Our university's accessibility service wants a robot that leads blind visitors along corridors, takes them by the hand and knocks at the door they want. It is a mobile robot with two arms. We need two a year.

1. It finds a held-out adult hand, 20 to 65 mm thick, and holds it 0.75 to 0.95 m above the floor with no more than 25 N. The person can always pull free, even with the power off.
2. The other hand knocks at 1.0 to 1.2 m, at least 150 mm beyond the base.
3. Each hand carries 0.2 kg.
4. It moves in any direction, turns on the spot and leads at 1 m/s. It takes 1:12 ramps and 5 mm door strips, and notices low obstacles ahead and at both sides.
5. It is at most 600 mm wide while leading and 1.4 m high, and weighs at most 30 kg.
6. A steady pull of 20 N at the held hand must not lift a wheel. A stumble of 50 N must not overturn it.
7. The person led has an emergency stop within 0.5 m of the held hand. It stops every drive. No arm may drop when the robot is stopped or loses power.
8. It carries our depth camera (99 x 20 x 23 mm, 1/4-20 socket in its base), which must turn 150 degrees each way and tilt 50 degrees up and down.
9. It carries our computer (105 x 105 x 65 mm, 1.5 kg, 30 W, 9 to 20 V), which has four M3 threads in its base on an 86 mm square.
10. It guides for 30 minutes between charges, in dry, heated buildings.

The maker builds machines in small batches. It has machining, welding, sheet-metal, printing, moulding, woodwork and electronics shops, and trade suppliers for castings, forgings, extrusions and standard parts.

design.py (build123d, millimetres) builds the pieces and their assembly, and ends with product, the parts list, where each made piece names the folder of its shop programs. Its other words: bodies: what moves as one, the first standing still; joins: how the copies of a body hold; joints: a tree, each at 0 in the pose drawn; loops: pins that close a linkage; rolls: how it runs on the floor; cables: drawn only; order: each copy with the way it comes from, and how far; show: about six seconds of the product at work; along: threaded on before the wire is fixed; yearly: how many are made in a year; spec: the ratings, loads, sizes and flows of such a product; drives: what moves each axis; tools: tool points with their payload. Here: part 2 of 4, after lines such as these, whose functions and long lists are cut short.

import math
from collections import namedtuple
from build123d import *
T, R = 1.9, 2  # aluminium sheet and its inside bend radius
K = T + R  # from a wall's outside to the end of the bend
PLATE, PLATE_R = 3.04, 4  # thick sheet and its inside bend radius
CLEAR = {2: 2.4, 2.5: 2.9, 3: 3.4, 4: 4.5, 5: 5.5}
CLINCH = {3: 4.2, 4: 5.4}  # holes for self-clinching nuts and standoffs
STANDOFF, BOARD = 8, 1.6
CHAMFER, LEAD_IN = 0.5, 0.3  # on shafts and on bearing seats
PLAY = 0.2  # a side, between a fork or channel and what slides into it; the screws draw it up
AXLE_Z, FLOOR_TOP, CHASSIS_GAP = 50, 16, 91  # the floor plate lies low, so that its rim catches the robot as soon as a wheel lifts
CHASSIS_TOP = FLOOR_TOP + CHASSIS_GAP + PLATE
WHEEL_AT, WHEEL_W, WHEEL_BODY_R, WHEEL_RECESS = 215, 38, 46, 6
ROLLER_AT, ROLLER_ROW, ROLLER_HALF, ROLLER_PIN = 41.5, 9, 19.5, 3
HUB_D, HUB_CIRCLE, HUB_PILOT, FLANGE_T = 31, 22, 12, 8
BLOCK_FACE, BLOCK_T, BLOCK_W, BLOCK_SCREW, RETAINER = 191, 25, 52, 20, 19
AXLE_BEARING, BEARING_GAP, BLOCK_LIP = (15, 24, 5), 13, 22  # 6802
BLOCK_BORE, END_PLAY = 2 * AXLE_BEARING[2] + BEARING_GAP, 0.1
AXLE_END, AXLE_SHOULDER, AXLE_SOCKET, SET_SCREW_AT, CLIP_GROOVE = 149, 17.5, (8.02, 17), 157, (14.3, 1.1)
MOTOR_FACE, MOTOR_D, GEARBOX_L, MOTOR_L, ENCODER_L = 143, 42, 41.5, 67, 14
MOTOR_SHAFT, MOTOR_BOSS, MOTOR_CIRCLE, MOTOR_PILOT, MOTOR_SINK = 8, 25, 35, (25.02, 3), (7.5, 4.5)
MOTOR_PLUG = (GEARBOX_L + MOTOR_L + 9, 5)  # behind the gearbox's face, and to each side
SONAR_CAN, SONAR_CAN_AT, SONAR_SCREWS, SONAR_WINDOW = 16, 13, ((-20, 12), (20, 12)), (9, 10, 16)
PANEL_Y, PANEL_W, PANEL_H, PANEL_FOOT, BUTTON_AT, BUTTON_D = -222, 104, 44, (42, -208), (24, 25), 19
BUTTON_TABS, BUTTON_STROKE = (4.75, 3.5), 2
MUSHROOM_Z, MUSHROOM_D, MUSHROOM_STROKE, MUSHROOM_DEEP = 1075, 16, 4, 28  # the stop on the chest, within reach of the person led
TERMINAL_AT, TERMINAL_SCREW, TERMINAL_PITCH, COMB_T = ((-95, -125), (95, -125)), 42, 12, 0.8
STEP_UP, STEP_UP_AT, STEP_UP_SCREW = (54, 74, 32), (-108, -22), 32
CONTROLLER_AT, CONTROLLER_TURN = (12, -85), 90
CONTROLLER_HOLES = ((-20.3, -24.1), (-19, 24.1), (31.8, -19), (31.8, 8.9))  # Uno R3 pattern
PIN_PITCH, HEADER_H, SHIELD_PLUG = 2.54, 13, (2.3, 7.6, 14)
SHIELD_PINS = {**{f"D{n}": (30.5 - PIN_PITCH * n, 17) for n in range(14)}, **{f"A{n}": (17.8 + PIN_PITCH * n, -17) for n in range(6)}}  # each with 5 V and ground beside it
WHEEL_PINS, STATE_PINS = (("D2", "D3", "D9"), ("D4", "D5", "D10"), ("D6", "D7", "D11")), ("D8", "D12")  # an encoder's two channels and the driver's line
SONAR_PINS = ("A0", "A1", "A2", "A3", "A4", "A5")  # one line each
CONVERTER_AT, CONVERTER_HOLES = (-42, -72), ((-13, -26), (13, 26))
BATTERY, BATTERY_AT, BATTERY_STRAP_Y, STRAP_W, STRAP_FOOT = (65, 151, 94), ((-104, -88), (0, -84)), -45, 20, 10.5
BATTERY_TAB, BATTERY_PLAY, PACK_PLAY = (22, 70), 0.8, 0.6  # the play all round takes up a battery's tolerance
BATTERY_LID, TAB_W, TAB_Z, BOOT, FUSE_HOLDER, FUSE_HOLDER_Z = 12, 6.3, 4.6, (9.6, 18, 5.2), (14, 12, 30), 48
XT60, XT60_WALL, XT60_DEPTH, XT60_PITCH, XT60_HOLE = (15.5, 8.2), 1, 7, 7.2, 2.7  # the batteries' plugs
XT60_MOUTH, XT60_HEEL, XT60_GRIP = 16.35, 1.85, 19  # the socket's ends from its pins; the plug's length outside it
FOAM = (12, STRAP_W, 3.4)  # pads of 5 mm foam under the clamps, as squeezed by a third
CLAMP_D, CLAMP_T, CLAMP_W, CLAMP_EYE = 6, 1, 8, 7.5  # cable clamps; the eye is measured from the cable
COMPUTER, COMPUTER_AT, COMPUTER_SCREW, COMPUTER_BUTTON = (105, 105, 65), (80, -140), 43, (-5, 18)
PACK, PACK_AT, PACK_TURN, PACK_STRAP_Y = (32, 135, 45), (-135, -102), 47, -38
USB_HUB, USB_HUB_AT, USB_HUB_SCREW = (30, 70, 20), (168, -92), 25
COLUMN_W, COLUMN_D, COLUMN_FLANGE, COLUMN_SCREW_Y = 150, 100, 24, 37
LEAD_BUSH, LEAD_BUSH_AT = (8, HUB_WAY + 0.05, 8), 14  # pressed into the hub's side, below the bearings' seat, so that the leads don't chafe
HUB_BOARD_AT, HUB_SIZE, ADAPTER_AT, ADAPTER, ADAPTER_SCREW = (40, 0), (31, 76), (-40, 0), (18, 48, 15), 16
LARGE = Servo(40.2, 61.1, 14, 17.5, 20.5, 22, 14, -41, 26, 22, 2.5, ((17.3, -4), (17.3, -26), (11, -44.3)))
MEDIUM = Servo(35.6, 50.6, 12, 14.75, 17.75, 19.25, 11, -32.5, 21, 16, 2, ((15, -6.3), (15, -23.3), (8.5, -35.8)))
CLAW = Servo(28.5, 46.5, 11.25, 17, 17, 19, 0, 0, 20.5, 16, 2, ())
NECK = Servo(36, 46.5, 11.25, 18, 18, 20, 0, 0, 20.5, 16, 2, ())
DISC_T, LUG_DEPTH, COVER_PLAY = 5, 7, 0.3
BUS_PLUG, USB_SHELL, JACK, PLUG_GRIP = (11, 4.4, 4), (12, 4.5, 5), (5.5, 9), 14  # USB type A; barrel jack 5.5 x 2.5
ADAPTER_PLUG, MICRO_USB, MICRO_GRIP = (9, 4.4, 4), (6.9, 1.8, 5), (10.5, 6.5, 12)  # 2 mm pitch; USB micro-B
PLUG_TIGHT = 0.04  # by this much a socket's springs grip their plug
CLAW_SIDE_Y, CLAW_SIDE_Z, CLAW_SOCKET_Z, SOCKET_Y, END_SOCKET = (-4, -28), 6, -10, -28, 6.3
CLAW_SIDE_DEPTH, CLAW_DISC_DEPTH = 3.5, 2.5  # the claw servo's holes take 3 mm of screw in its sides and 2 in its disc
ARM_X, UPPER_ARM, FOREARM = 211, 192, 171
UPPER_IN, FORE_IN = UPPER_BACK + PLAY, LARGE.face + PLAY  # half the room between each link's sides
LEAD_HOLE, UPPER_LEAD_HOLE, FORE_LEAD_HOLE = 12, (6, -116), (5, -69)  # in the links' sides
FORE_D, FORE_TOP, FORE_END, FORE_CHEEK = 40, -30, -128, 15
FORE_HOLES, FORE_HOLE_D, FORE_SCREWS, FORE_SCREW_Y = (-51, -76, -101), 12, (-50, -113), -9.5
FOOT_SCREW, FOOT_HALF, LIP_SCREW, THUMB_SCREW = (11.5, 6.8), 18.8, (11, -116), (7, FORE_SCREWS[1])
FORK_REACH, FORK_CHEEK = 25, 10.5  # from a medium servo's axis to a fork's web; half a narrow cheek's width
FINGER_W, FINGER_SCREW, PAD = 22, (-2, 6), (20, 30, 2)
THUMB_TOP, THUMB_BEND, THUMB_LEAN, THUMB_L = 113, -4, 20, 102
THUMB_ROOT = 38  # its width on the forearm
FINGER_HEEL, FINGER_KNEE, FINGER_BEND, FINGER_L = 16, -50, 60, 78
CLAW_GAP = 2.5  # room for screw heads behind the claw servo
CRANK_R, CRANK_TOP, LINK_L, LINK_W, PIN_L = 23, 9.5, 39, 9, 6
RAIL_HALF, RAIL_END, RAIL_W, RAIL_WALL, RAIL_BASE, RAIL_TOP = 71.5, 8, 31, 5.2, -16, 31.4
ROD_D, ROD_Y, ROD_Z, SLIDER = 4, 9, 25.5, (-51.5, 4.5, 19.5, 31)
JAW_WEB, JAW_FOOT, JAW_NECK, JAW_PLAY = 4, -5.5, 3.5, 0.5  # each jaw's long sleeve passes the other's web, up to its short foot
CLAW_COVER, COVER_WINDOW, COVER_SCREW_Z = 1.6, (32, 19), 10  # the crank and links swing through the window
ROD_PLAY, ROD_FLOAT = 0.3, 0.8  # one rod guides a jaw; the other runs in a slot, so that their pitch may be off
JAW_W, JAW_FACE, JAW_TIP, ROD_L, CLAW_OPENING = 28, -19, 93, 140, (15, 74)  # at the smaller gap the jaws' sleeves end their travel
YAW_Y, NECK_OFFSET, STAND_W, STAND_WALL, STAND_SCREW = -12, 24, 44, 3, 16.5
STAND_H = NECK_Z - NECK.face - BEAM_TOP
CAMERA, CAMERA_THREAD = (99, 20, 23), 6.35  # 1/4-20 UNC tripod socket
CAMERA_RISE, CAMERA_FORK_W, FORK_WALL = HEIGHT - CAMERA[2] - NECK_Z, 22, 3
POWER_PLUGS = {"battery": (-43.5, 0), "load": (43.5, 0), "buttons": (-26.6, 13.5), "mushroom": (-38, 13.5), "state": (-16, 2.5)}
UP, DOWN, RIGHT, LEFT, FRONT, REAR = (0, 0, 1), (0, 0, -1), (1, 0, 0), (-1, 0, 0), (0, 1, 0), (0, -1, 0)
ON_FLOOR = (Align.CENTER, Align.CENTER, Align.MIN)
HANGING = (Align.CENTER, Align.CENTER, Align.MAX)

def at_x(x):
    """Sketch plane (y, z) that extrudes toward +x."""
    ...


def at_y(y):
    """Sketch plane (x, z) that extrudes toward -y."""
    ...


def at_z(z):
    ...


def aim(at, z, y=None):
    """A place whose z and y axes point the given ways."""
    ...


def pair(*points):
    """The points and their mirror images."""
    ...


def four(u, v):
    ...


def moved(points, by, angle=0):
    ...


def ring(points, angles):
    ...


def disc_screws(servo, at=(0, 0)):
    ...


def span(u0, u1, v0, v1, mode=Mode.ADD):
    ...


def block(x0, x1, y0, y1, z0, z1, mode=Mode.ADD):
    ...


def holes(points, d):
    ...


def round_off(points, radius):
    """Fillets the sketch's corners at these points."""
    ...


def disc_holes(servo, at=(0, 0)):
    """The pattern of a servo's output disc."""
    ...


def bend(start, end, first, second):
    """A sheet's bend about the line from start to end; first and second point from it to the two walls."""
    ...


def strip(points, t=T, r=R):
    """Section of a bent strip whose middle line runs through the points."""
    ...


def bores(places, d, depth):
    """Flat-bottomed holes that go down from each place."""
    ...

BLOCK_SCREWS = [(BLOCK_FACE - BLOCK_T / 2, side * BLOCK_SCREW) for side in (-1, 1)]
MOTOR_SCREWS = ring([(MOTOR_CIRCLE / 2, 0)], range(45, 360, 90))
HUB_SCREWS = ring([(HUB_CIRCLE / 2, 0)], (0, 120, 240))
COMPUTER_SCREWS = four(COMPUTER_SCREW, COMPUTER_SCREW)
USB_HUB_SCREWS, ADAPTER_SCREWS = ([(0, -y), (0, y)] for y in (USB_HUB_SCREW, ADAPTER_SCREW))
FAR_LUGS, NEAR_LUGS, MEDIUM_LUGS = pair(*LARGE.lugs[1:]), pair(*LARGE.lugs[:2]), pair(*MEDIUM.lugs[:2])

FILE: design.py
def make_forearm():
    flat, front = FORE_IN - R, FORE_D / 2 - K
    with BuildPart() as arm:
        with BuildSketch(at_y(FORE_D / 2)):
            span(-flat, flat, FORE_END, FORE_TOP)
            holes([(0, z) for z in FORE_HOLES], FORE_HOLE_D)
            holes([(0, FORE_TOP - 7), *pair(LIP_SCREW)], CLEAR[3])
        extrude(amount=T)
        for side in (-1, 1):
            bend((side * flat, front, FORE_END), (side * flat, front, FORE_TOP), (side, 0, 0), FRONT)
            with BuildSketch(at_x(side * (FORE_IN + T / 2))):
                span(-FORE_D / 2, front, FORE_END, FORE_TOP)
                span(-FORE_CHEEK, FORE_CHEEK, FORE_TOP, 0)
                Circle(FORE_CHEEK)
                round_off([(-FORE_D / 2, FORE_END), (-FORE_D / 2, FORE_TOP), (-FORE_CHEEK, FORE_TOP)], 2)
                disc_holes(LARGE)
                holes([(FORE_SCREW_Y, z) for z in FORE_SCREWS], CLEAR[3])
                holes([THUMB_SCREW], CLINCH[3])
                holes([FORE_LEAD_HOLE], LEAD_HOLE)
            extrude(amount=T / 2, both=True)
    return arm.part


def make_forearm_back():
    """Its floor carries the hand, and a lip ties the floor to the forearm's front."""
    flat, rear, toe = LARGE.face - K, K - FORE_D / 2, FORE_SCREW_Y + 6
    z0, nose, lip = FORE_END + K + 4, FORE_D / 2 - T - K, LIP_SCREW[1] + 6
    with BuildPart() as back:
        with BuildSketch(at_y(T - FORE_D / 2)):
            span(-flat, flat, FORE_END + K, FORE_TOP)
            holes([(0, z) for z in FORE_HOLES], FORE_HOLE_D)
        extrude(amount=T)
        for side in (-1, 1):
            bend((side * flat, rear, z0), (side * flat, rear, FORE_TOP), (side, 0, 0), REAR)
            with BuildSketch(at_x(side * (LARGE.face - T / 2))):
                span(rear, toe, z0, FORE_TOP)
                round_off([(toe, z0), (toe, FORE_TOP)], 2)
                holes([(FORE_SCREW_Y, z) for z in FORE_SCREWS], CLINCH[3])
            extrude(amount=T / 2, both=True)
        bend((-flat, rear, FORE_END + K), (flat, rear, FORE_END + K), REAR, DOWN)
        with BuildSketch(at_z(FORE_END)):
            span(-flat, flat, rear, nose)
            holes(four(*FOOT_SCREW), CLINCH[3])
            holes([(0, 0)], LEAD_HOLE)
        extrude(amount=T)
        bend((-flat, nose, FORE_END + K), (flat, nose, FORE_END + K), FRONT, DOWN)
        with BuildSketch(at_y(nose + K)):
            span(-flat, flat, FORE_END + K, lip)
            round_off(pair((flat, lip)), 2)
            holes(pair(LIP_SCREW), CLINCH[3])
        extrude(amount=T)
    return back.part


def make_servo_foot():
    """Holds a medium servo at the end of a forearm; the origin is the servo's axis."""
    top, flat, toe, window = FOREARM + FORE_END, MEDIUM.lug + PLAY - R, -MEDIUM.lugs[0][1] - 4.5, MEDIUM.cover + COVER_PLAY
    with BuildPart() as foot:
        with BuildSketch(at_z(top - T)):
            Rectangle(2 * FOOT_HALF, 2 * flat)
            holes(four(*FOOT_SCREW), CLEAR[3])
            holes([(0, 0)], LEAD_HOLE)
        extrude(amount=T)
        for side in (-1, 1):
            bend((-FOOT_HALF, side * flat, top - K), (FOOT_HALF, side * flat, top - K), (0, side, 0), UP)
            with BuildSketch(at_y(side * (MEDIUM.lug + PLAY + T / 2))):
                span(-FOOT_HALF, FOOT_HALF, toe, top - K)
                span(-window, window, toe, COVER_PLAY - MEDIUM.cover_end, Mode.SUBTRACT)
                round_off(pair((FOOT_HALF, toe), (window, toe), (window, COVER_PLAY - MEDIUM.cover_end)), 2)
                holes([(x, -v) for x, v in MEDIUM_LUGS], CLEAR[2.5])
            extrude(amount=T / 2, both=True)
    return foot.part


def fork_cheeks(servo, reach, halves):
    """Two cheeks that rise from a web at z = -reach to a servo's disc and idler; halves are half their widths at the web, -y first."""
    inside = servo.face + PLAY
    for side, half in zip((-1, 1), halves):
        bend((-half, side * (inside - R), R - reach), (half, side * (inside - R), R - reach), (0, side, 0), DOWN)
        with BuildSketch(at_y(side * (inside + T / 2))) as cheek:
            edge = [(half, R - reach), (half, R + 4 - reach), (FORK_CHEEK, 0)]
            Polygon(*edge, *[(-x, z) for x, z in reversed(edge)], align=None)
            Circle(FORK_CHEEK + 1)
            disc_holes(servo)
        extrude(cheek.sketch, amount=T / 2, both=True)


def make_finger_fork():
    half = FINGER_HEEL - 2
    with BuildPart() as fork:
        with BuildSketch(at_z(-FORK_REACH - T)):
            Rectangle(2 * half, 2 * (MEDIUM.face + PLAY - R))
            holes([(FINGER_SCREW[0], side * FINGER_SCREW[1]) for side in (-1, 1)], CLEAR[3])
        extrude(amount=T)
        fork_cheeks(MEDIUM, FORK_REACH, (half, half))
    return fork.part


FINGER_FOOT = -FORK_REACH - T - PLATE / 2
FINGER_TIP = moved([(0, -FINGER_L)], (FINGER_HEEL, FINGER_KNEE), -FINGER_BEND)[0]
THUMB_X = -FORE_IN - T - PLATE / 2
THUMB_TIP = moved([(0, -THUMB_L)], (THUMB_X, THUMB_BEND), THUMB_LEAN)[0]


def make_finger():
    with BuildPart() as finger:
        with BuildSketch(Plane.XZ):
            add(strip([(2 - FINGER_HEEL, FINGER_FOOT), (FINGER_HEEL, FINGER_FOOT), (FINGER_HEEL, FINGER_KNEE), FINGER_TIP], PLATE, PLATE_R))
        extrude(amount=FINGER_W / 2, both=True)
        bores([(FINGER_SCREW[0], side * FINGER_SCREW[1], -FORK_REACH - T) for side in (-1, 1)], 3, PLATE)
    return finger.part


def make_thumb():
    """Widest where it is screwed to the forearm, under the greatest moment."""
    tip, root, screws = FINGER_W / 2, THUMB_ROOT / 2, FOREARM + THUMB_SCREW[1]
    edge = [(tip, THUMB_BEND - THUMB_L), (tip, THUMB_BEND + 4), (root, FOREARM + FORE_END), (root, screws + 10), (tip, THUMB_TOP + 1)]
    with BuildPart() as thumb:
        with BuildSketch(Plane.XZ):
            add(strip([(THUMB_X, THUMB_TOP), (THUMB_X, THUMB_BEND), THUMB_TIP], PLATE, PLATE_R))
        extrude(amount=root + 1, both=True)
        with BuildSketch(Plane.YZ):
            Polygon(*edge, *[(-y, z) for y, z in reversed(edge)], align=None)
        extrude(amount=THUMB_L, both=True, mode=Mode.INTERSECT)
        bores([aim((THUMB_X + PLATE / 2, y, screws), RIGHT) for y in (FORE_SCREW_Y, THUMB_SCREW[0])], CLEAR[3], PLATE)
    return thumb.part


def make_pad():
    with BuildPart() as pad:
        with BuildSketch():
            RectangleRounded(PAD[0], PAD[1], 2)
        extrude(amount=PAD[2])
    return pad.part


def make_wrist_fork():
    """The wide cheek is driven; two prongs pass the narrow one to reach the lugs of the servo that turns the hand."""
    flat, tail = MEDIUM.face + PLAY - R, MEDIUM.lugs[1][1] - 5
    with BuildPart() as fork:
        with BuildSketch(at_z(-FORK_REACH - T)):
            span(-FOOT_HALF, FOOT_HALF, tail, flat)
            span(-FORK_CHEEK - 1.5, FORK_CHEEK + 1.5, tail, -flat, Mode.SUBTRACT)
            round_off(pair((FOOT_HALF, tail)), 2)
            with Locations(*pair((FORK_CHEEK + 0.75, -flat))):
                SlotOverall(5, 1.5, rotation=90, mode=Mode.SUBTRACT)
            holes(MEDIUM_LUGS, CLEAR[2.5])
        extrude(amount=T)
        fork_cheeks(MEDIUM, FORK_REACH, (FORK_CHEEK, FOOT_HALF))
    return fork.part


CLAW_BACK = -2 * CLAW.case - CLAW_GAP - T  # the face that lies on the wrist's disc
CLAW_IN, CLAW_COLLAR = CLAW.width / 2 + PLAY, CLAW.width / 2 + RAIL_WALL
COVER_SCREWS = pair((RAIL_HALF - RAIL_END / 2, COVER_SCREW_Z))


def make_claw_bracket():
    flat, y0, y1, toe = CLAW_IN - R, CLAW_SIDE_Y[1] - 5, 12, RAIL_BASE - 1.5
    with BuildPart() as bracket:
        with BuildSketch(at_z(CLAW_BACK)):
            span(-flat, flat, y0, y1)
            disc_holes(MEDIUM)
        extrude(amount=T)
        for side in (-1, 1):
            bend((side * flat, y0, CLAW_BACK + K), (side * flat, y1, CLAW_BACK + K), (side, 0, 0), DOWN)
            with BuildSketch(at_x(side * (CLAW_IN + T / 2))):
                span(y0, y1, CLAW_BACK + K, toe)
                round_off([(y0, toe), (y1, toe)], 3)
                holes([(y, -CLAW.case - CLAW_SIDE_Z) for y in CLAW_SIDE_Y], CLEAR[2.5])
            extrude(amount=T / 2, both=True)
    return bracket.part


def make_claw_frame():
    """A collar round the claw servo, two rails, and the end blocks that hold the guide rods."""
    tail, end, screws = CLAW.top - CLAW.length - 0.3, RAIL_HALF - RAIL_END, CLAW_SIDE_Z - CLAW.case
    with BuildPart() as frame:
        with BuildSketch(at_z(RAIL_BASE)):
            span(-CLAW_COLLAR, CLAW_COLLAR, tail - 4, RAIL_W / 2)
            fillet(vertices(), 2)
        extrude(amount=-RAIL_BASE - 1)
        with BuildSketch(Plane.XZ):
            span(-RAIL_HALF, RAIL_HALF, RAIL_BASE, RAIL_TOP)
            span(-end, end, -4, RAIL_TOP, Mode.SUBTRACT)
            round_off(pair((end, -4)), 5)
        extrude(amount=RAIL_W / 2, both=True)
        with BuildSketch(at_z(RAIL_BASE)):
            span(-CLAW_IN, CLAW_IN, tail, CLAW.top + 0.3)
            with Locations(*pair(((CLAW_COLLAR + end - 6) / 2, 0))):
                RectangleRounded(end - 6 - CLAW_COLLAR, 21, 1)
        extrude(amount=-RAIL_BASE, mode=Mode.SUBTRACT)
        chamfer(frame.faces().sort_by(Axis.Z)[0].inner_wires().sort_by_distance((0, 0, RAIL_BASE))[0].edges(), 0.8)  # leads the servo in
        for side in (-1, 1):
            bores([aim((side * CLAW_COLLAR, y, screws), (side, 0, 0)) for y in CLAW_SIDE_Y], CLEAR[2.5], RAIL_WALL)
            bores([aim((side * RAIL_HALF, CLAW_SIDE_Y[0], screws), (side, 0, 0))], 6.5, RAIL_HALF - CLAW_COLLAR)  # for the driver
            bores([aim((x, side * RAIL_W / 2, z), (0, side, 0)) for x, z in COVER_SCREWS], 4, 7.5)  # for brass inserts
        for x, depth in ((RAIL_HALF, RAIL_END), (-end, ROD_L - RAIL_HALF - end)):  # through one block and blind in the other
            with Locations(*[aim((x, side * ROD_Y, ROD_Z), RIGHT) for side in (-1, 1)]):
                CounterSinkHole(ROD_D / 2 + 0.1, ROD_D / 2 + 0.1 + CHAMFER, depth, 90)
    return frame.part


def make_claw_cover():
    """Two of them keep fingers out of the rods' bay, and leave a slot of 8 for the jaws' necks."""
    wall, roof = RAIL_W / 2 + CLAW_COVER, RAIL_TOP + CLAW_COVER
    with BuildPart() as cover:
        with BuildSketch(at_y(wall)):
            span(-RAIL_HALF, RAIL_HALF, -6, roof)
            span(-COVER_WINDOW[0], COVER_WINDOW[0], -6, COVER_WINDOW[1], Mode.SUBTRACT)
            round_off(pair(COVER_WINDOW, (COVER_WINDOW[0], -6), (RAIL_HALF, -6)), 2)
            holes(COVER_SCREWS, CLEAR[3])
        extrude(amount=CLAW_COVER)
        block(-RAIL_HALF, RAIL_HALF, JAW_NECK + JAW_PLAY, wall, RAIL_TOP, roof)
    return cover.part


CRANK_BASE = CLAW.face - CLAW.case


def make_claw_crank():
    with BuildPart() as crank:
        with BuildSketch(at_z(CRANK_BASE)):
            Circle(12)
            SlotCenterToCenter(2 * CRANK_R, 10)
            holes(disc_screws(CLAW), CLEAR[2])
            holes(pair((CRANK_R, 0)), 4)  # for brass inserts
        extrude(amount=CRANK_TOP - CRANK_BASE)
        bores([(*p, CRANK_TOP) for p in disc_screws(CLAW)], 4.4, 3.5)
    return crank.part


def make_claw_link():
    with BuildPart() as link:
        with BuildSketch():
            with Locations((LINK_L / 2, 0)):
                SlotCenterToCenter(LINK_L, LINK_W)
            holes([(0, 0), (LINK_L, 0)], 4.3)
        extrude(amount=PIN_L - 0.4)
    return link.part


def make_claw_jaw():
    """The origin lies on the link's pin; the gripping face looks toward -x. The long sleeve keeps the jaw from cocking when it is pushed open at the pad, and meets the other jaw's foot at a gap of 15, before the grip passes 25 N."""
    x0, x1, z0, z1 = SLIDER
    bore, half, root = ROD_D + ROD_PLAY, JAW_W / 2, RAIL_TOP + CLAW_COVER + JAW_PLAY
    with BuildPart() as jaw:
        with BuildSketch(at_z(z0)):
            span(x0, x1, -half, -JAW_WEB - JAW_PLAY)
            span(JAW_FACE, x1, -half, JAW_WEB)
            span(JAW_FOOT, x1, -half, half)
        extrude(amount=z1 - z0)
        with BuildSketch(at_x(x0)):
            with Locations((-ROD_Y, ROD_Z)):
                Circle(bore / 2)
            with Locations((ROD_Y, ROD_Z)):
                SlotOverall(bore + ROD_FLOAT, bore)
        extrude(amount=x1 - x0, mode=Mode.SUBTRACT)
        chamfer([edge for face in jaw.faces().filter_by(Axis.X) for wire in face.inner_wires() for edge in wire.edges()], CHAMFER)
        block(-x1, x1, -half, half, CRANK_TOP + PIN_L, z0)
        block(JAW_FACE, x1, -JAW_NECK, JAW_NECK, z1, root)
        with BuildSketch(Plane.XZ):
            knee = (JAW_FACE + 14, JAW_TIP - 25)
            Polygon((JAW_FACE, root), (x1, root), knee, (JAW_FACE + 7, JAW_TIP), (JAW_FACE, JAW_TIP), align=None)
            round_off([(JAW_FACE + 7, JAW_TIP)], 4)
        extrude(amount=half, both=True)
        bores([aim((0, 0, CRANK_TOP + PIN_L), DOWN)], 4, 9)  # for a brass insert
    return jaw.part


# ---------------------------------------------------------------- neck

def make_neck_stand():
    with BuildPart() as stand:
        with BuildSketch():
            RectangleRounded(STAND_W, STAND_W, 3)
        extrude(amount=STAND_H)
        with BuildSketch():
            Rectangle(STAND_W - 2 * STAND_WALL, STAND_W - 2 * STAND_WALL)
            with Locations(*four(STAND_SCREW + 1, STAND_SCREW + 1)):
                RectangleRounded(11, 11, 3, mode=Mode.SUBTRACT)
        extrude(amount=STAND_H - 4, mode=Mode.SUBTRACT)
        with BuildSketch(at_y(STAND_WALL - STAND_W / 2)):
            RectangleRounded(20, 16, 4)
        extrude(amount=STAND_WALL, mode=Mode.SUBTRACT)
        bores([(*p, STAND_H) for p in disc_screws(NECK)], CLEAR[2], 4)
        bores([aim((*p, 0), DOWN) for p in four(STAND_SCREW, STAND_SCREW)], 4, 8)  # for brass inserts
    return stand.part


def make_camera_fork():
    inside, mouth = NECK.face + PLAY, CAMERA_FORK_W / 2
    with BuildPart() as fork:
        with BuildSketch(at_y(inside + FORK_WALL)):
            span(-mouth, mouth, -CAMERA_RISE, mouth)
            chamfer(vertices().group_by(Axis.Y)[-1], 4.5)
            disc_holes(NECK)
        extrude(amount=2 * (inside + FORK_WALL))
        with BuildSketch(Plane.YZ):
            span(-inside, inside, FORK_WALL - CAMERA_RISE, mouth)
            round_off(pair((inside, FORK_WALL - CAMERA_RISE)), 3)
            Polygon((-inside, mouth - 0.8), (inside, mouth - 0.8), (inside + 0.8, mouth), (-inside - 0.8, mouth), align=None)  # leads the servo in
        extrude(amount=CAMERA_FORK_W, both=True, mode=Mode.SUBTRACT)
        bores([aim((0, 0, -CAMERA_RISE), DOWN)], CAMERA_THREAD + 0.35, FORK_WALL)
    return fork.part


# ---------------------------------------------------------------- bought units

def side_socket(servo, side):
    return aim((side * servo.width / 2, SOCKET_Y, 0), (side, 0, 0), UP)


def end_socket(servo, x=0, z=0):
    return aim((x, servo.top - servo.length, z), REAR, UP)


LARGE_SOCKETS = [side_socket(LARGE, -1), side_socket(LARGE, 1), end_socket(LARGE, -END_SOCKET), end_socket(LARGE, END_SOCKET)]
MEDIUM_SOCKETS = [side_socket(MEDIUM, -1), side_socket(MEDIUM, 1), end_socket(MEDIUM)]
CLAW_SOCKET, NECK_SOCKET = end_socket(CLAW, z=CLAW_SOCKET_Z), aim((0, NECK.top, 0), FRONT, UP)
COMPUTER_PORTS = [aim((COMPUTER[0] / 2, y, 12), RIGHT, UP) for y in (-28, 0, 28)]
COMPUTER_JACK = aim((-COMPUTER[0] / 2, -20, 12), LEFT, UP)
USB_HUB_PORTS = [aim((0, side * USB_HUB[1] / 2, 7.5), (0, side, 0), UP) for side in (-1, 1)] + [aim((USB_HUB[0] / 2, y, 7.5), RIGHT, UP) for y in (-20, 0, 20)]
ADAPTER_BUS, ADAPTER_USB = (aim((0, side * ADAPTER[1] / 2, 7.5), (0, side, 0), UP) for side in (-1, 1))
BATTERY_SOCKET = aim((POWER_PLUGS["battery"][0] - XT60_MOUTH, POWER_PLUGS["battery"][1], BOARD + XT60[1] / 2), LEFT, UP)  # in a power board's frame


def plug_body(size, less=0.0):
    """Two cut corners key a plug in its socket."""
    with BuildPart(mode=Mode.PRIVATE) as body:
        with BuildSketch():
            Rectangle(size[0] - less, size[1] - less)
            chamfer(vertices().group_by(Axis.Y)[-1], min(1.2, size[1] / 3))
        extrude(amount=-size[2])
    return body.part


def sockets(places, size=BUS_PLUG):
    pocket = plug_body(size, PLUG_TIGHT)
    with Locations(*places):
        add(pocket, mode=Mode.SUBTRACT)


def usb_sockets(places):
    with Locations(*places):
        Box(USB_SHELL[0] - PLUG_TIGHT, USB_SHELL[1] - PLUG_TIGHT, USB_SHELL[2], align=HANGING, mode=Mode.SUBTRACT)


def crimp_plug(size, pitch):
    with BuildPart() as plug:
        add(plug_body(size))
        bores([(pitch * (k - 1.5), -0.3) for k in range(4)], pitch - 0.9, 1)
    return plug.part


def make_bus_plug():
    return crimp_plug(BUS_PLUG, 2.5)


def make_adapter_plug():
    return crimp_plug(ADAPTER_PLUG, 2)


def make_micro_usb_plug():
    with BuildPart() as plug:
        Box(*MICRO_GRIP, align=ON_FLOOR)
        fillet(plug.edges().filter_by(Axis.Z), 2)
        add(plug_body(MICRO_USB))
    return plug.part


def xt60_section(less=0.0):
    """Two cut corners mark the minus side, and key the plug."""
    with BuildSketch() as section:
        Rectangle(XT60[0] - 2 * less, XT60[1] - 2 * less)
        chamfer(vertices().group_by(Axis.X)[-1], 2.6 - 0.6 * less)
    return section.sketch


def make_battery_socket():
    """z = 0 is its mouth."""
    with BuildPart() as socket_:
        extrude(xt60_section(), amount=-XT60_MOUTH - XT60_HEEL)
        extrude(xt60_section(XT60_WALL + PLUG_TIGHT / 2), amount=-XT60_DEPTH, mode=Mode.SUBTRACT)
        with BuildSketch(at_y(-XT60[1] / 2)):  # solder pins
            with Locations(*pair((XT60_PITCH / 2, -XT60_MOUTH))):
                Circle(XT60_HOLE / 2 - 0.1)
        extrude(amount=BOARD + 1)
    return socket_.part


def make_battery_plug():
    with BuildPart() as plug:
        extrude(xt60_section(), amount=XT60_GRIP)
        extrude(xt60_section(XT60_WALL), amount=-XT60_DEPTH)
        with Locations((0, 0, XT60_GRIP / 4)):  # ribs for the fingers
            with Locations(*[(0, side * XT60[1] / 2, z) for side in (-1, 1) for z in (-2, 0, 2)]):
                Box(XT60[0] / 2, 1, 1, mode=Mode.SUBTRACT)
    return plug.part


def make_usb_plug():
    with BuildPart() as plug:
        Box(16, 8, PLUG_GRIP, align=ON_FLOOR)
        fillet(plug.edges().filter_by(Axis.Z), 2)
        Box(*USB_SHELL, align=HANGING)
    return plug.part


def make_supply_plug():
    with BuildPart() as plug:
        Cylinder(4.5, PLUG_GRIP, align=ON_FLOOR)
        chamfer(plug.edges().sort_by(Axis.Z)[-1], 1.5)
        Cylinder(JACK[0] / 2, JACK[1], align=HANGING)
    return plug.part


def disc_seats(servo, place=Location()):
    bores([place * aim((0, 0, side * servo.face), (0, 0, side)) for side in (-1, 1)], servo.disc + 0.3, DISC_T + 0.2)
    bores([place * Pos(0, 0, servo.face)], 6.1, 2 * servo.face)


def servo_case(servo):
    with BuildPart() as case:
        with BuildSketch() as outline:
            span(-servo.width / 2, servo.width / 2, servo.top - servo.length, servo.top)
            chamfer(vertices(), 2.5)
        extrude(amount=servo.lug, both=True)
        chamfer(case.edges().group_by(Axis.Z)[0] + case.edges().group_by(Axis.Z)[-1], CHAMFER)  # leads it into its fork
        with BuildSketch(at_z(-9), at_z(9)):  # seams of gear cover, middle and board cover
            add(outline.sketch)
            add(offset(outline.sketch, -0.3, kind=Kind.INTERSECTION, mode=Mode.PRIVATE), mode=Mode.SUBTRACT)
        extrude(amount=0.4, mode=Mode.SUBTRACT)
        if servo.cover:
            with BuildSketch():
                span(-servo.cover, servo.cover, servo.cover_end, servo.top)
                chamfer(vertices(), 2.5)
            extrude(amount=servo.case, both=True)
            bores([aim((*p, side * servo.lug), (0, 0, side)) for p in pair(*servo.lugs) for side in (-1, 1)], 2.5, LUG_DEPTH)
        disc_seats(servo)
    return case.part


def servo_output(servo, idler=True, depth=DISC_T):
    """The output disc on its shaft, and the idler disc behind the case if it has one; their chamfered rims lead them into a fork."""
    with BuildPart() as output:
        Cylinder(3, 2 * (servo.face - DISC_T))
        for side in (1, -1)[: 1 + idler]:
            face = aim((0, 0, side * servo.face), (0, 0, side))
            with Locations(face):
                Cylinder(servo.disc / 2, DISC_T, align=HANGING)
            chamfer(output.edges().group_by(Axis.Z)[-1 if side > 0 else 0], CHAMFER)
            bores([face * Pos(*p) for p in ring([(servo.circle / 2, 0)], range(0, 360, 45))], servo.thread, depth)
            bores([face], 5, 1.5)  # sunk centre screw
        if not idler:
            with Locations((0, 0, DISC_T - servo.face)):
                Cylinder(5, 1.5, align=HANGING)
    return output.part


def make_large_servo():
    with BuildPart() as case:
        add(servo_case(LARGE))
        sockets(LARGE_SOCKETS)
    return case.part


def make_medium_servo():
    with BuildPart() as case:
        add(servo_case(MEDIUM))
        sockets(MEDIUM_SOCKETS)
    return case.part


CLAW_SIDE_HOLES = [aim((side * CLAW.width / 2, y, z), (side, 0, 0)) for side in (-1, 1) for y in CLAW_SIDE_Y for z in (-CLAW_SIDE_Z, CLAW_SIDE_Z)]
PITCH_AXIS = aim((0, -NECK_OFFSET, 0), RIGHT, FRONT)  # in the neck servo's frame


def make_claw_servo():
    with BuildPart() as case:
        add(servo_case(CLAW))
        bores(CLAW_SIDE_HOLES, 2.5, CLAW_SIDE_DEPTH)
        sockets([CLAW_SOCKET])
    return case.part


def make_neck_servo():
    with BuildPart() as case:
        add(servo_case(NECK))
        disc_seats(NECK, PITCH_AXIS)
        sockets([NECK_SOCKET])
    return case.part


def make_large_output():
    return servo_output(LARGE)


def make_large_horn():
    return servo_output(LARGE, idler=False)


def make_medium_output():
    return servo_output(MEDIUM)


def make_medium_horn():
    return servo_output(MEDIUM, idler=False)


def make_claw_horn():
    return servo_output(CLAW, idler=False, depth=CLAW_DISC_DEPTH)


def make_neck_output():
    return servo_output(NECK)


def make_gearmotor():
    """The gearbox's face is z = 0; the plugs and the shaft's flat look toward +x."""
    end = -GEARBOX_L - MOTOR_L
    with BuildPart() as motor:
        with BuildSketch(Plane.XZ):
            span(0, MOTOR_BOSS / 2, 0, 2.5)
            span(0, MOTOR_D / 2, -GEARBOX_L, 0)
            span(0, MOTOR_D / 2 - 0.3, end, -GEARBOX_L)
            span(0, MOTOR_D / 2 - 2.5, end - ENCODER_L, end)
            span(0, MOTOR_SHAFT / 2 + 0.1, -8, 2.5, Mode.SUBTRACT)
        revolve(axis=Axis.Z)
        bores(MOTOR_SCREWS, 4, 8)
        for side in (-1, 1):  # a plug for the motor and one for the encoder
            block(15, MOTOR_D / 2 + 1, side * (MOTOR_PLUG[1] - 4), side * (MOTOR_PLUG[1] + 4), -MOTOR_PLUG[0] - 3, -MOTOR_PLUG[0] + 3)
    return motor.part


def make_gearmotor_shaft():
    with BuildPart() as shaft:
        with Locations((0, 0, 22)):
            Cylinder(MOTOR_SHAFT / 2, 30, align=HANGING)
        chamfer(shaft.edges().group_by(Axis.Z)[-1], 0.4)
        block(MOTOR_SHAFT / 2 - 1, MOTOR_SHAFT, -4, 4, 6, 22, Mode.SUBTRACT)
    return shaft.part


def barrel(play=0.0):
    """A roller about z, whose outline follows the wheel's circle."""
    end, middle = math.sqrt(AXLE_Z**2 - ROLLER_HALF**2) - ROLLER_AT + play, AXLE_Z - ROLLER_AT + play
    with BuildPart() as roller:
        with BuildSketch(Plane.XZ):
            with BuildLine():
                arc = ThreePointArc((end, -ROLLER_HALF - play / 2), (middle, 0), (end, ROLLER_HALF + play / 2))
                Polyline(arc @ 1, (0, ROLLER_HALF + play / 2), (0, -ROLLER_HALF - play / 2), arc @ 0)
            make_face()
        revolve(axis=Axis.Z)
    return roller.part


ROLLERS = [Rot(0, 0, a) * aim((ROLLER_AT, 0, ROLLER_ROW * (-1) ** k), FRONT, UP) for k, a in enumerate(range(0, 360, 45))]


def make_omni_wheel():
    with BuildPart() as wheel:
        Cylinder(WHEEL_BODY_R, WHEEL_W)
        fillet(wheel.edges().filter_by(GeomType.CIRCLE), 2)
        pocket = barrel(0.6)
        with Locations(*ROLLERS):
            add(pocket, mode=Mode.SUBTRACT)
            Cylinder(ROLLER_PIN / 2, 2 * ROLLER_HALF + 1)
        bores([aim((0, 0, side * WHEEL_W / 2), (0, 0, side)) for side in (-1, 1)], 52, WHEEL_RECESS)
        bores([(0, 0, WHEEL_W / 2)], HUB_PILOT, WHEEL_W)
        bores([(*p, WHEEL_W / 2) for p in HUB_SCREWS], CLEAR[4], WHEEL_W)
    return wheel.part


def make_roller():
    with BuildPart() as roller:
        add(barrel())
        Cylinder(ROLLER_PIN / 2 + 0.05, 2 * ROLLER_HALF, mode=Mode.SUBTRACT)
    return roller.part


def bearing_ring(size, outer):
    """One ring of a shielded ball bearing; the outer one carries the shields."""
    bore, outside, width = size
    land = bore / 2 + (outside - bore) * 0.16
    with BuildPart() as bearing:
        with BuildSketch(Plane.XZ):
            if outer:
                span(outside / 2 - (outside - bore) * 0.13, outside / 2, 0, width)
                span(land + 0.05, outside / 2, 0.3, width - 0.3)
                chamfer(vertices().group_by(Axis.X)[-1], 0.3)
            else:
                span(bore / 2, land, 0, width)
        revolve(axis=Axis.Z)
    return bearing.part


def make_circlip():
    with BuildPart() as clip:
        with BuildSketch():
            with Locations((0, 0.45)):
                Circle(CLIP_GROOVE[0] / 2 + 1.75)
            span(-5, 5, -11, -4)
            Circle(CLIP_GROOVE[0] / 2 + 3.6, mode=Mode.INTERSECT)
            holes([(0, 0)], CLIP_GROOVE[0])
            span(-1.65, 1.65, -12, 0, Mode.SUBTRACT)
            holes(pair((3.35, -8.4)), 1.7)
        extrude(amount=1)
    return clip.part


def make_battery():
    with BuildPart() as battery:
        Box(*BATTERY, align=ON_FLOOR)
        fillet(battery.edges().filter_by(Axis.Z), 2)
        chamfer(battery.edges().group_by(Axis.Z)[0] + battery.edges().group_by(Axis.Z)[-1], 1.4)
        with BuildSketch(at_z(BATTERY[2] - BATTERY_LID)):  # the lid's seam
            Rectangle(BATTERY[0] + 2, BATTERY[1] + 2)
            RectangleRounded(BATTERY[0] - 1, BATTERY[1] - 1, 1.5, mode=Mode.SUBTRACT)
        extrude(amount=-0.8, mode=Mode.SUBTRACT)
        for x, y in pair(BATTERY_TAB):  # F2 tabs, 6.3 x 0.8
            block(x - TAB_W / 2, x + TAB_W / 2, y - 10, y - 9, BATTERY[2], BATTERY[2] + TAB_Z)
            block(x - TAB_W / 2, x + TAB_W / 2, y - 10, y, BATTERY[2] + TAB_Z - 0.4, BATTERY[2] + TAB_Z + 0.4)
    return battery.part


def make_battery_boot():
    """A sleeved receptacle; the origin lies on the tab's tip."""
    with BuildPart() as boot:
        with BuildSketch(at_y(BOOT[1] / 2)):
            RectangleRounded(BOOT[0], BOOT[2], 1.5)
        extrude(amount=BOOT[1])
        block(-TAB_W / 2, TAB_W / 2, -BOOT[1], 0, PLUG_TIGHT / 2 - 0.4, 0.4 - PLUG_TIGHT / 2, Mode.SUBTRACT)
    return boot.part


def make_fuse_holder():
    """y = 0 is its adhesive back; the lead runs along z."""
    w, d, h = FUSE_HOLDER
    with BuildPart() as holder:
        with BuildSketch(at_y(d)):
            RectangleRounded(w, h, 2)
        extrude(amount=d)
        with BuildSketch(at_y(d + 8)):  # the cap over the fuse
            RectangleRounded(w - 4, h - 12, 2)
        extrude(amount=8)
    return holder.part


def make_pack():
    with BuildPart() as pack:
        Box(*PACK, align=ON_FLOOR)
        fillet(pack.edges(), 4)
    return pack.part


def make_pack_plug():
    """A mated pair of XT60 plugs, lying on the deck."""
    with BuildPart() as plug:
        with BuildSketch(Plane.XZ):
            span(-8, 8, 0, 8)
            chamfer(vertices().group_by(Axis.X)[-1], 2.4)
        extrude(amount=12, both=True)
    return plug.part


def make_computer():
    w, d, h = COMPUTER
    with BuildPart() as computer:
        with BuildSketch():
            RectangleRounded(w, d, 6)
        extrude(amount=h)
        chamfer(computer.edges().group_by(Axis.Z)[-1], 2)
        with BuildSketch(Plane.XZ.offset(d / 2 - 3), Plane.XZ.offset(-d / 2)):  # the fan's inlet and outlet
            with Locations((0, 42)):
                with GridLocations(6, 0, 14, 1):
                    Rectangle(3, 30)
        extrude(amount=3, mode=Mode.SUBTRACT)
        with Locations((*COMPUTER_BUTTON, h)):  # power button
            Cylinder(7, 1, align=ON_FLOOR)
        usb_sockets(COMPUTER_PORTS)
        bores([COMPUTER_JACK], JACK[0] - PLUG_TIGHT, JACK[1])
        bores([aim((*p, 0), DOWN) for p in COMPUTER_SCREWS], 3, 7)
    return computer.part


def small_case(size, screws):
    with BuildPart() as case:
        Box(*size, align=ON_FLOOR)
        fillet(case.edges().filter_by(Axis.Z), 3)
        bores([aim((*p, 0), DOWN) for p in screws], 3, 7)
    return case.part


def make_usb_hub():
    with BuildPart() as hub:
        add(small_case(USB_HUB, USB_HUB_SCREWS))
        usb_sockets(USB_HUB_PORTS)
    return hub.part


def make_bus_adapter():
    with BuildPart() as adapter:
        add(small_case(ADAPTER, ADAPTER_SCREWS))
        sockets([ADAPTER_BUS], ADAPTER_PLUG)
        sockets([ADAPTER_USB], MICRO_USB)
    return adapter.part


def make_camera():
    w, d, h = CAMERA
    with BuildPart() as camera:
        with BuildSketch(Plane.XZ):
            with Locations((0, h / 2)):
                SlotOverall(w, h)
        extrude(amount=d / 2, both=True)
        fillet(camera.edges().group_by(Axis.Y)[0], 3)
        with BuildSketch(at_y(d / 2)):
            with Locations((0, h / 2)):
                SlotOverall(w - 3, h - 3)
        extrude(amount=1.5, mode=Mode.SUBTRACT)
        with BuildSketch(at_z(h)):  # vents
            with GridLocations(3.5, 0, 19, 1):
                Rectangle(1.6, 6)
        extrude(amount=-1, mode=Mode.SUBTRACT)
        bores([aim((x, -d / 2, h / 2), REAR) for x in (-22.5, 22.5)], 3, 3)
        bores([aim((0, 0, 0), DOWN)], CAMERA_THREAD, 8)
        block(w / 2 - 6, w / 2, -4.2, 4.2, h / 2 - 1.3, h / 2 + 1.3, Mode.SUBTRACT)  # USB-C socket
    return camera.part

def make_camera_glass():
    w, d, h = CAMERA
    with BuildPart() as glass:
        with BuildSketch(at_y(d / 2)):
            with Locations((0, h / 2)):
                SlotOverall(w - 3, h - 3)
        extrude(amount=1.5)
        bores([aim((x, d / 2, h / 2), FRONT) for x in (35, -20, -35)], 6.5, 0.6)  # two depth lenses and the colour lens
        with BuildSketch(at_y(d / 2)):  # projector
            with Locations((8, h / 2)):
                SlotOverall(10, 4.5)
        extrude(amount=0.6, mode=Mode.SUBTRACT)
    return glass.part


def make_camera_plug():
    w, _, h = CAMERA
    with BuildPart() as plug:
        block(w / 2, w / 2 + 9, -6, 6, h / 2 - 7, h / 2 + 4)
        fillet(plug.edges().filter_by(Axis.X), 2)
        block(w / 2 - 6, w / 2, -4.2, 4.2, h / 2 - 1.3, h / 2 + 1.3)
    return plug.part


def make_camera_screw():
    with BuildPart() as screw:
        Cylinder(7, 9, align=ON_FLOOR)
        with PolarLocations(7.3, 12):
            Cylinder(0.8, 9, align=ON_FLOOR, mode=Mode.SUBTRACT)
        Cylinder(CAMERA_THREAD / 2, 8, align=HANGING)
    return screw.part


def make_sonar():
    """z = 0 lies on the bracket's back, and the transducers look toward +z."""
    with BuildPart() as sonar:
        block(-23.5, 23.5, -10, 15, -6.6, -5)
        block(-5.5, 5.5, -9, -4, -12, -6.6)  # plug
        with Locations(*[(*p, 0) for p in SONAR_SCREWS]):
            Cylinder(2.5, 5, align=HANGING)
        bores(SONAR_SCREWS, 2.5, 6.6)
    return sonar.part


def make_sonar_can():
    with BuildPart() as can:
        with Locations((0, 0, -5)):
            Cylinder(SONAR_CAN / 2, 12, align=ON_FLOOR)
        bores([(0, 0, 7)], SONAR_CAN - 3, 2)
    return can.part


def make_terminal_strip():
    with BuildPart() as strip_:
        Box(2 * TERMINAL_SCREW + 10, 24, 8, align=ON_FLOOR)
        with GridLocations(TERMINAL_PITCH, 0, 7, 1):  # barriers
            Box(1.6, 24, 16, align=ON_FLOOR)
        with Locations((0, 0, 8)):
            with GridLocations(TERMINAL_PITCH, 12, 6, 2):  # terminal screws
                Cylinder(2, COMB_T, align=ON_FLOOR)
                with Locations((0, 0, COMB_T)):
                    Cylinder(3.6, 3 - COMB_T, align=ON_FLOOR)
        bores([(*p, 8) for p in pair((TERMINAL_SCREW, 0))], CLEAR[4], 8)
    return strip_.part


def make_jumper_comb():
    """Its six eyes lie under one row of a strip's screws, and make one bus of the six poles."""
    with BuildPart() as comb:
        with BuildSketch(at_z(8)):
            with GridLocations(TERMINAL_PITCH, 0, 6, 1):
                span(-4, 4, -13, -2)
                holes([(0, -6)], 4.2)
        extrude(amount=COMB_T)
        block(-3 * TERMINAL_PITCH + 1, 3 * TERMINAL_PITCH - 1, -16, -12.5, 7, 15)  # sleeved back
    return comb.part


def make_step_up():
    """A finned, potted case with two ears; its terminals look toward +y."""
    w, d, h = STEP_UP
    with BuildPart() as case:
        with BuildSketch():
            RectangleRounded(w, d, 3)
        extrude(amount=h)
        with Locations((0, 0, h)):
            with GridLocations(6, 0, 8, 1):
                Box(3.5, d, 10, align=HANGING, mode=Mode.SUBTRACT)
        with BuildSketch():
            SlotOverall(2 * STEP_UP_SCREW + 10, 14)
            holes(pair((STEP_UP_SCREW, 0)), CLEAR[4])
        extrude(amount=3)
        block(-20, 20, d / 2, d / 2 + 12, 2, 16)
    return case.part


HEADER_PINS = [(-12 + PIN_PITCH * k, side * 24.1, HEADER_H) for k in range(16) for side in (-1, 1)]
SHIELD_TOP, USED_PINS = HEADER_H + BOARD, [*sum(WHEEL_PINS, ()), *STATE_PINS, *SONAR_PINS]


def make_controller():
    with BuildPart() as board:
        with BuildSketch():
            RectangleRounded(68.6, 53.4, 1)
            holes(CONTROLLER_HOLES, 3.2)
        extrude(amount=BOARD)
        block(-40, -24.5, 5.5, 17.5, BOARD, 12.4)  # USB socket
        block(-36, -24.5, -23.5, -14.5, BOARD, 12.4)  # supply jack
        block(-5, 27, -14, -5, BOARD, 8)  # processor in its socket
        block(-31.5, -25.5, 19.5, 25.5, BOARD, 5)  # reset button
        block(-21, -10, -3, 1.5, BOARD, 5)  # crystal
        block(-17, -12, 5.5, 10.5, BOARD, 2.6)  # USB chip
        block(-30, -24, -12, -5, BOARD, 3.2)  # regulator
        block(28, 33, -2.5, 5, BOARD, 10)  # programming header
        with Locations((-15.5, -17.5, BOARD), (-8.5, -17.5, BOARD)):  # capacitors
            Cylinder(3.15, 5.5, align=ON_FLOOR)
        for side in (-1, 1):
            block(-14, 28, side * 22.8, side * 25.4, BOARD, HEADER_H)  # headers
        bores(HEADER_PINS, 0.8, 6)
    return board.part


def make_shield():
    with BuildPart() as board:
        block(-24, 34.3, -26.7, 26.7, HEADER_H, SHIELD_TOP)
        with Locations(*HEADER_PINS):
            Cylinder(0.4, 6, align=HANGING)
        with Locations(*[(*SHIELD_PINS[pin], SHIELD_TOP) for pin in USED_PINS]):  # a three-pin plug on each pin in use
            Box(*SHIELD_PLUG, align=ON_FLOOR)
        with Locations(*[(*at, SHIELD_TOP) for pin, at in SHIELD_PINS.items() if pin not in USED_PINS]):
            Box(*SHIELD_PLUG[:2], 2.5, align=ON_FLOOR)
            with GridLocations(0, PIN_PITCH, 1, 3):
                Box(0.6, 0.6, 8.5, align=ON_FLOOR)
        for side in (-1, 1):
            block(-23, -15, side * 5, side * 16, SHIELD_TOP, 25)  # supply terminals
            bores([(-19, side * y, 25) for y in (8, 13)], 3.5, 2)
            block(-10, 10, side * 11 - 3, side * 11 - 1, SHIELD_TOP, 19)  # socket for a radio
        block(23, 29, -3, 3, SHIELD_TOP, 17)  # reset button
        with Locations((26, 0, 17)):
            Cylinder(1.7, 1.5, align=ON_FLOOR)
    return board.part


def make_converter():
    with BuildPart() as board:
        with BuildSketch():
            RectangleRounded(34, 60, 1)
            holes(CONVERTER_HOLES, 3.2)
        extrude(amount=BOARD)
        block(-6, 6, -6, 6, BOARD, 9)  # choke
        block(-16, -7, -11, 11, BOARD, 8)  # voltage display
        with Locations((0, -13, BOARD), (0, 13, BOARD)):
            Cylinder(4, 11, align=ON_FLOOR)
        for side in (-1, 1):
            block(-6, 6, side * 21, side * 29, BOARD, 12)  # terminals
    return board.part


def make_button_body():
    with BuildPart() as body:
        with BuildSketch(Plane.XZ):
            span(0, 11, 0, 2)
            chamfer(vertices().sort_by_distance((11, 2))[0], 0.8)
            span(0, BUTTON_D / 2, -16, 0)
            span(0, BUTTON_D / 2 - 1, -30, -16)
            span(0, 7.35, -5, 2, Mode.SUBTRACT)
        revolve(axis=Axis.Z)
        with Locations(*[(*p, -30) for p in four(*BUTTON_TABS)]):
            Box(0.5, 2.8, 7, align=HANGING)
    return body.part


def make_button_cap():
    with BuildPart() as cap:
        with Locations((0, 0, BUTTON_STROKE - 5)):
            Cylinder(7.25, 6.5, align=ON_FLOOR)
        fillet(cap.edges().sort_by(Axis.Z)[-1], 1)
    return cap.part


def make_button_nut():
    with BuildPart() as nut:
        with BuildSketch(at_z(-T)):
            RegularPolygon(11, 6, major_radius=False)
            holes([(0, 0)], BUTTON_D)
        extrude(amount=-3)
    return nut.part


def make_mushroom_body():
    """z = 0 lies on the panel's front; two contact blocks stand behind it."""
    with BuildPart() as body:
        Cylinder(10, 5, align=ON_FLOOR)
        fillet(body.edges().group_by(Axis.Z)[-1], 1.2)
        Cylinder(MUSHROOM_D / 2, 9.5, align=HANGING)
        bores([(0, 0, 5)], 13.4, MUSHROOM_STROKE + 1)
    return body.part


def make_mushroom_head():
    with BuildPart() as head:
        with Locations((0, 0, 27)):
            Cylinder(15, 14, align=HANGING)
        fillet(head.edges().group_by(Axis.Z)[-1], 7)
        with Locations((0, 0, 13)):
            Cylinder(6.55, 8.8, align=HANGING)
    return head.part


def make_mushroom_nut():
    with BuildPart() as nut:
        with BuildSketch(at_z(-T)):
            Circle(10)
            holes(ring([(10, 0)], range(0, 360, 30)), 2)
            holes([(0, 0)], MUSHROOM_D)
        extrude(amount=-4)
    return nut.part


def make_mushroom_contacts():
    with BuildPart() as contacts:
        with BuildSketch(at_z(-9.5)):  # clips on the body's end
            RectangleRounded(20, 20, 2)
        extrude(amount=-6)
        for side in (-1, 1):
            block(side * 0.15, side * 8.65, -8.9, 8.9, -MUSHROOM_DEEP, -15.5)
        with Locations(*[(*p, -MUSHROOM_DEEP) for p in four(4.4, 6.6)]):
            Box(2.8, 0.5, 6, align=HANGING)
    return contacts.part


# ---------------------------------------------------------------- standard parts

HEADS = {("ISO7380", 2.5): (4.7, 1.4, 1.5), ("ISO7380", 3): (5.7, 1.65, 2), ("ISO7380", 4): (7.6, 2.2, 2.5), ("ISO7380", 5): (9.5, 2.75, 3), ("ISO4762", 2): (3.8, 2, 1.5), ("ISO4762", 4): (7, 4, 3)}  # diameter, height, key


def key_socket(z, across, depth):
    with BuildSketch(at_z(z)) as hexagon:
        RegularPolygon(across / 2, 6, major_radius=False)
    extrude(hexagon.sketch, amount=-depth, mode=Mode.SUBTRACT)


def screw_kind(m, length):
    """Cap screws in M2 and in the greatest lengths, else button heads."""
    return "ISO4762" if m == 2 or length > 40 else "ISO7380"


def make_screw(m, length):
    d, h, key = HEADS[kind := screw_kind(m, length), m]
    with BuildPart() as screw:
        with BuildSketch(Plane.XZ):
            crown = [(d / 2, h)] if kind == "ISO4762" else [(d / 2, 0.15 * h), (0.42 * d, 0.6 * h), (0.27 * d, h)]
            Polygon((0, -length), (0.38 * m, -length), (m / 2, 0.12 * m - length), (m / 2, 0), (d / 2, 0), *crown, (0, h), align=None)
        revolve(axis=Axis.Z)
        key_socket(h, key, 0.6 * h)
    return screw.part


def make_set_screw():
    with BuildPart() as screw:
        Cylinder(2, 5, align=HANGING)
        chamfer(screw.edges().sort_by(Axis.Z)[0], 0.5)
        key_socket(0, 2, 1.5)
    return screw.part


def make_shoulder_screw():
    with BuildPart() as screw:
        with BuildSketch(Plane.XZ):
            span(0, 3.5, PIN_L, PIN_L + 3)
            span(0, 2, 0, PIN_L)
            span(0, 1.1, -1.5, 0)
            span(0, 1.5, -7, -1.5)
        revolve(axis=Axis.Z)
        key_socket(PIN_L + 3, 2, 1.5)
    return screw.part


def bush(m, *steps):
    """A threaded bush from steps of (diameter, z0, z1)."""
    with BuildPart() as part:
        with BuildSketch(Plane.XZ):
            for d, z0, z1 in steps:
                span(m / 2, d / 2, z0, z1)
        revolve(axis=Axis.Z)
    return part.part


def make_grommet(hole, panel):
    """z = 0 lies on the panel's underside."""
    lip = 1.5 if hole < 20 else 3
    with BuildPart() as grommet:
        with BuildSketch(Plane.XZ):
            span(hole / 2 - lip, hole / 2 + lip, -lip, panel + lip)
            fillet(vertices(), lip * 0.6)
            span(hole / 2, hole / 2 + lip, 0, panel, Mode.SUBTRACT)
        revolve(axis=Axis.Z)
    return grommet.part


def make_lead_bush():
    bore, outside, length = LEAD_BUSH
    with BuildPart() as liner:
        with BuildSketch(Plane.XZ):
            span(bore / 2, outside / 2, -length, 0)
            fillet(vertices().group_by(Axis.X)[0], 0.5)
            chamfer(vertices().sort_by_distance((outside / 2, -length))[0], LEAD_IN)
        revolve(axis=Axis.Z)
    return liner.part


def make_cable_clamp():
    """The cable runs along x, over the origin; the eye lies toward +y."""
    with BuildPart() as clamp:
        with BuildSketch(Plane.YZ):
            span(0, CLAMP_EYE + 4, 0, 2 * CLAMP_T)
            with Locations((0, CLAMP_D / 2 + CLAMP_T)):
                Circle(CLAMP_D / 2 + CLAMP_T)
                Circle(CLAMP_D / 2, mode=Mode.SUBTRACT)
        extrude(amount=CLAMP_W / 2, both=True)
        bores([(0, CLAMP_EYE, 2 * CLAMP_T)], CLEAR[3], 2 * CLAMP_T)
    return clamp.part


def make_foam_pad():
    with BuildPart() as pad:
        Box(*FOAM, align=HANGING)
    return pad.part


def make_guide_rod():
    with BuildPart() as rod:
        Cylinder(ROD_D / 2, ROD_L, align=HANGING)
        chamfer(rod.edges().filter_by(GeomType.CIRCLE), 0.4)
    return rod.part


# ---------------------------------------------------------------- where each copy goes, in the order of assembly

PLACES, BODIES, JOINS, JOINTS, DRIVES, GROUPS, SCREWS, GROMMETS = {}, {"frame": []}, [], [], [], [], {}, {}


def numbers(vector):
    return [round(v, 4) for v in vector]


class Stage:
    """A sub-assembly. Places and directions are given in its own frame."""

    def __init__(self, name, body="frame", frame=Location()):
        self.name, self.body, self.frame, self.steps = name, body, frame, []

    def point(self, p):
        return numbers((self.frame * Pos(*p)).position)

    def way(self, v):
        return numbers((self.frame * Pos(*v)).position - self.frame.position)

    def copy(self, piece, at=Location(), body=None):
        PLACES.setdefault(piece, []).append(self.frame * at)
        name = f"{piece}-{len(PLACES[piece])}"
        BODIES.setdefault(body or self.body, []).append(name)
        return name

    def step(self, names, way=UP, travel=120):
        self.steps.append({"put": names, "from": self.way(way), "travel": travel} if self.steps else {"put": names})
        return names

    def put(self, piece, at=Location(), way=UP, travel=120, body=None):
        return self.step([self.copy(piece, at, body)], way, travel)[0]

    def each(self, piece, places, way=UP, travel=20, body=None, pressed_in=None):
        """Small parts, each of which comes from the given way of its own frame."""
        by_way = {}
        for at in places:
            name = self.copy(piece, at, body)
            by_way.setdefault(tuple(numbers((at * Pos(*way)).position - at.position)), []).append(name)
            JOINS.extend([[name, pressed_in, "press"]] if pressed_in else [])
        for side, names in by_way.items():
            self.step(names, side, travel)

    def screws(self, m, length, places, body=None, travel=None):
        SCREWS[piece := f"Screw M{m}x{length}"] = m, length
        self.each(piece, places, travel=travel or length + 4, body=body)

    def nuts(self, m, sheet, places, through=None):
        """Nuts inside a box come through its open end, from the given way."""
        first = len(self.steps)
        self.each(f"Clinch nut M{m}", places, travel=8, pressed_in=sheet)
        for step in self.steps[first:] if through else []:
            step["path"] = [numbers(Vector(step.pop("from")) * step.pop("travel")), self.way(through)]

    def grommet(self, hole, panel, sheet, at):
        GROMMETS[piece := f"Grommet {hole} x {round(panel)}"] = hole, round(panel)
        JOINS.append([self.put(piece, at * Pos(0, 0, (panel - round(panel)) / 2), (at * Pos(*UP)).position - at.position, 12), sheet, "snap"])

    def add(self, other, way=UP, travel=120):
        GROUPS.append({"group": other.name, "steps": other.steps})
        self.step(["@" + other.name], way, travel)

    def hinge(self, name, on, moves, at, axis, limits=None):
        JOINTS.append({"name": name, "type": "hinge", "on": on, "moves": moves, "at": self.point(at), "axis": self.way(axis), **({"range": list(limits)} if limits else {})})

    def motor(self, case, output, at, way, case_body, output_body, plugs=(), turn=0):
        """A servo or gear motor with its output turned so far; its leads are plugged in before it is fitted."""
        unit = Stage("", case_body, self.frame * at)
        parts = unit.step([unit.copy(case), unit.copy(output, spun(turn), output_body)])
        unit.name = parts[0].lower()
        unit.each("Bus plug", plugs, pressed_in=parts[0])
        self.add(unit, way) if plugs else self.step(parts, way)
        return parts

    def bearing(self, name, at, way, inner_body):
        """Gives the outer and the inner ring."""
        return self.step([self.copy(name + " outer ring", at), self.copy(name + " inner ring", at, inner_body)], way, 60)


def drive(joint, by, stall, rpm, rated=None):
    """A servo holds a third of its stall torque for good."""
    DRIVES.append({"joint": joint, "by": by, "rated": rated or round(stall / 3, 2), "peak": stall, "speed": 6 * rpm, "brake": False})


def above(points, z):
    return [Pos(*p, z) for p in points]


def below(points, z):
    return [aim((*p, z), DOWN) for p in points]


def on_sides(x, points, inward=False):
    """Places on the two walls at +x and -x; points are (y, z)."""
    return [aim((side * x, *p), (-side if inward else side, 0, 0)) for side in (-1, 1) for p in points]


def on_faces(y, points, inward=False, sides=(-1, 1)):
    """Places on the two walls at +y and -y; points are (x, z)."""
    return [aim((p[0], side * y, p[1]), (0, -side if inward else side, 0)) for side in sides for p in points]


def spun(angle):
    return Rot(0, 0, angle)


def build_wheel(chassis, k, angle):
    body, frame = f"wheel {k}", spun(angle) * Pos(0, 0, AXLE_Z)
    along = lambda r: aim((r, 0, 0), RIGHT, REAR)
    face, inner_end = aim((BLOCK_FACE, 0, 0), RIGHT, UP), BLOCK_FACE - BLOCK_BORE
    shaft = Stage(f"axle {k}", frame=frame)  # the bearings are pressed on by their inner rings, and clipped, in the open
    axle = shaft.put("Wheel axle", along(AXLE_END), body=body)
    shaft.put("Bearing cap", face, LEFT)
    JOINS.append([shaft.bearing("Axle bearing", along(BLOCK_FACE - AXLE_BEARING[2]), LEFT, body)[1], axle, "press"])
    shaft.put("Bearing sleeve", along(inner_end + AXLE_BEARING[2]), LEFT, body=body)
    JOINS.append([shaft.bearing("Axle bearing", along(inner_end), LEFT, body)[1], axle, "press"])
    JOINS.append([shaft.put("Circlip", along(inner_end - 1.05), LEFT, 40, body), axle, "snap"])

    unit = Stage(f"wheel unit {k}", frame=frame)
    unit.put("Bearing block", face)
    by = unit.motor("Gearmotor", "Gearmotor shaft", along(MOTOR_FACE), LEFT, "frame", body)
    unit.screws(4, 50, [face * Pos(*p, -MOTOR_SINK[1]) for p in MOTOR_SCREWS])
    unit.add(shaft, RIGHT)
    unit.screws(3, 8, [face * Pos(0, side * RETAINER, T) for side in (-1, 1)])
    unit.each("Set screw", [Pos(SET_SCREW_AT, 0, MOTOR_SHAFT / 2 + 4)], body=body)
    parts = [unit.copy("Omni wheel", along(WHEEL_AT), body)]
    unit.hinge(body, "frame", body, (WHEEL_AT, 0, 0), RIGHT)
    for n, roller in enumerate(ROLLERS, 1):
        at = along(WHEEL_AT) * roller
        parts.append(unit.copy("Omni roller", at, f"roller {k}.{n}"))
        unit.hinge(f"roller {k}.{n}", body, f"roller {k}.{n}", at.position, (at * Pos(*UP)).position - at.position)
    unit.step(parts, RIGHT)
    outside = WHEEL_AT + WHEEL_W / 2 - WHEEL_RECESS
    unit.put("Hub cap", along(outside), RIGHT, body=body)
    unit.screws(4, 35, [along(outside + PLATE) * Pos(*p) for p in HUB_SCREWS], body)
    chassis.add(unit)
    chassis.screws(4, 12, below(ring(BLOCK_SCREWS, [angle]), FLOOR_TOP - PLATE))
    drive(body, by, 2.9, 200, rated=1.5)  # the peak is the 10 A to which the driver board limits the motor


CONTROLLER_PLACE = Pos(*CONTROLLER_AT, CHASSIS_TOP + STANDOFF) * spun(CONTROLLER_TURN)
BUTTON_PLACES = [aim((x, PANEL_Y, CHASSIS_TOP + z), REAR, UP) for x, z in pair(BUTTON_AT)]
STEP_UP_PLACE, MUSHROOM_PLACE = Pos(*STEP_UP_AT, CHASSIS_TOP + T), aim((0, COLUMN_D / 2, MUSHROOM_Z), FRONT, UP)
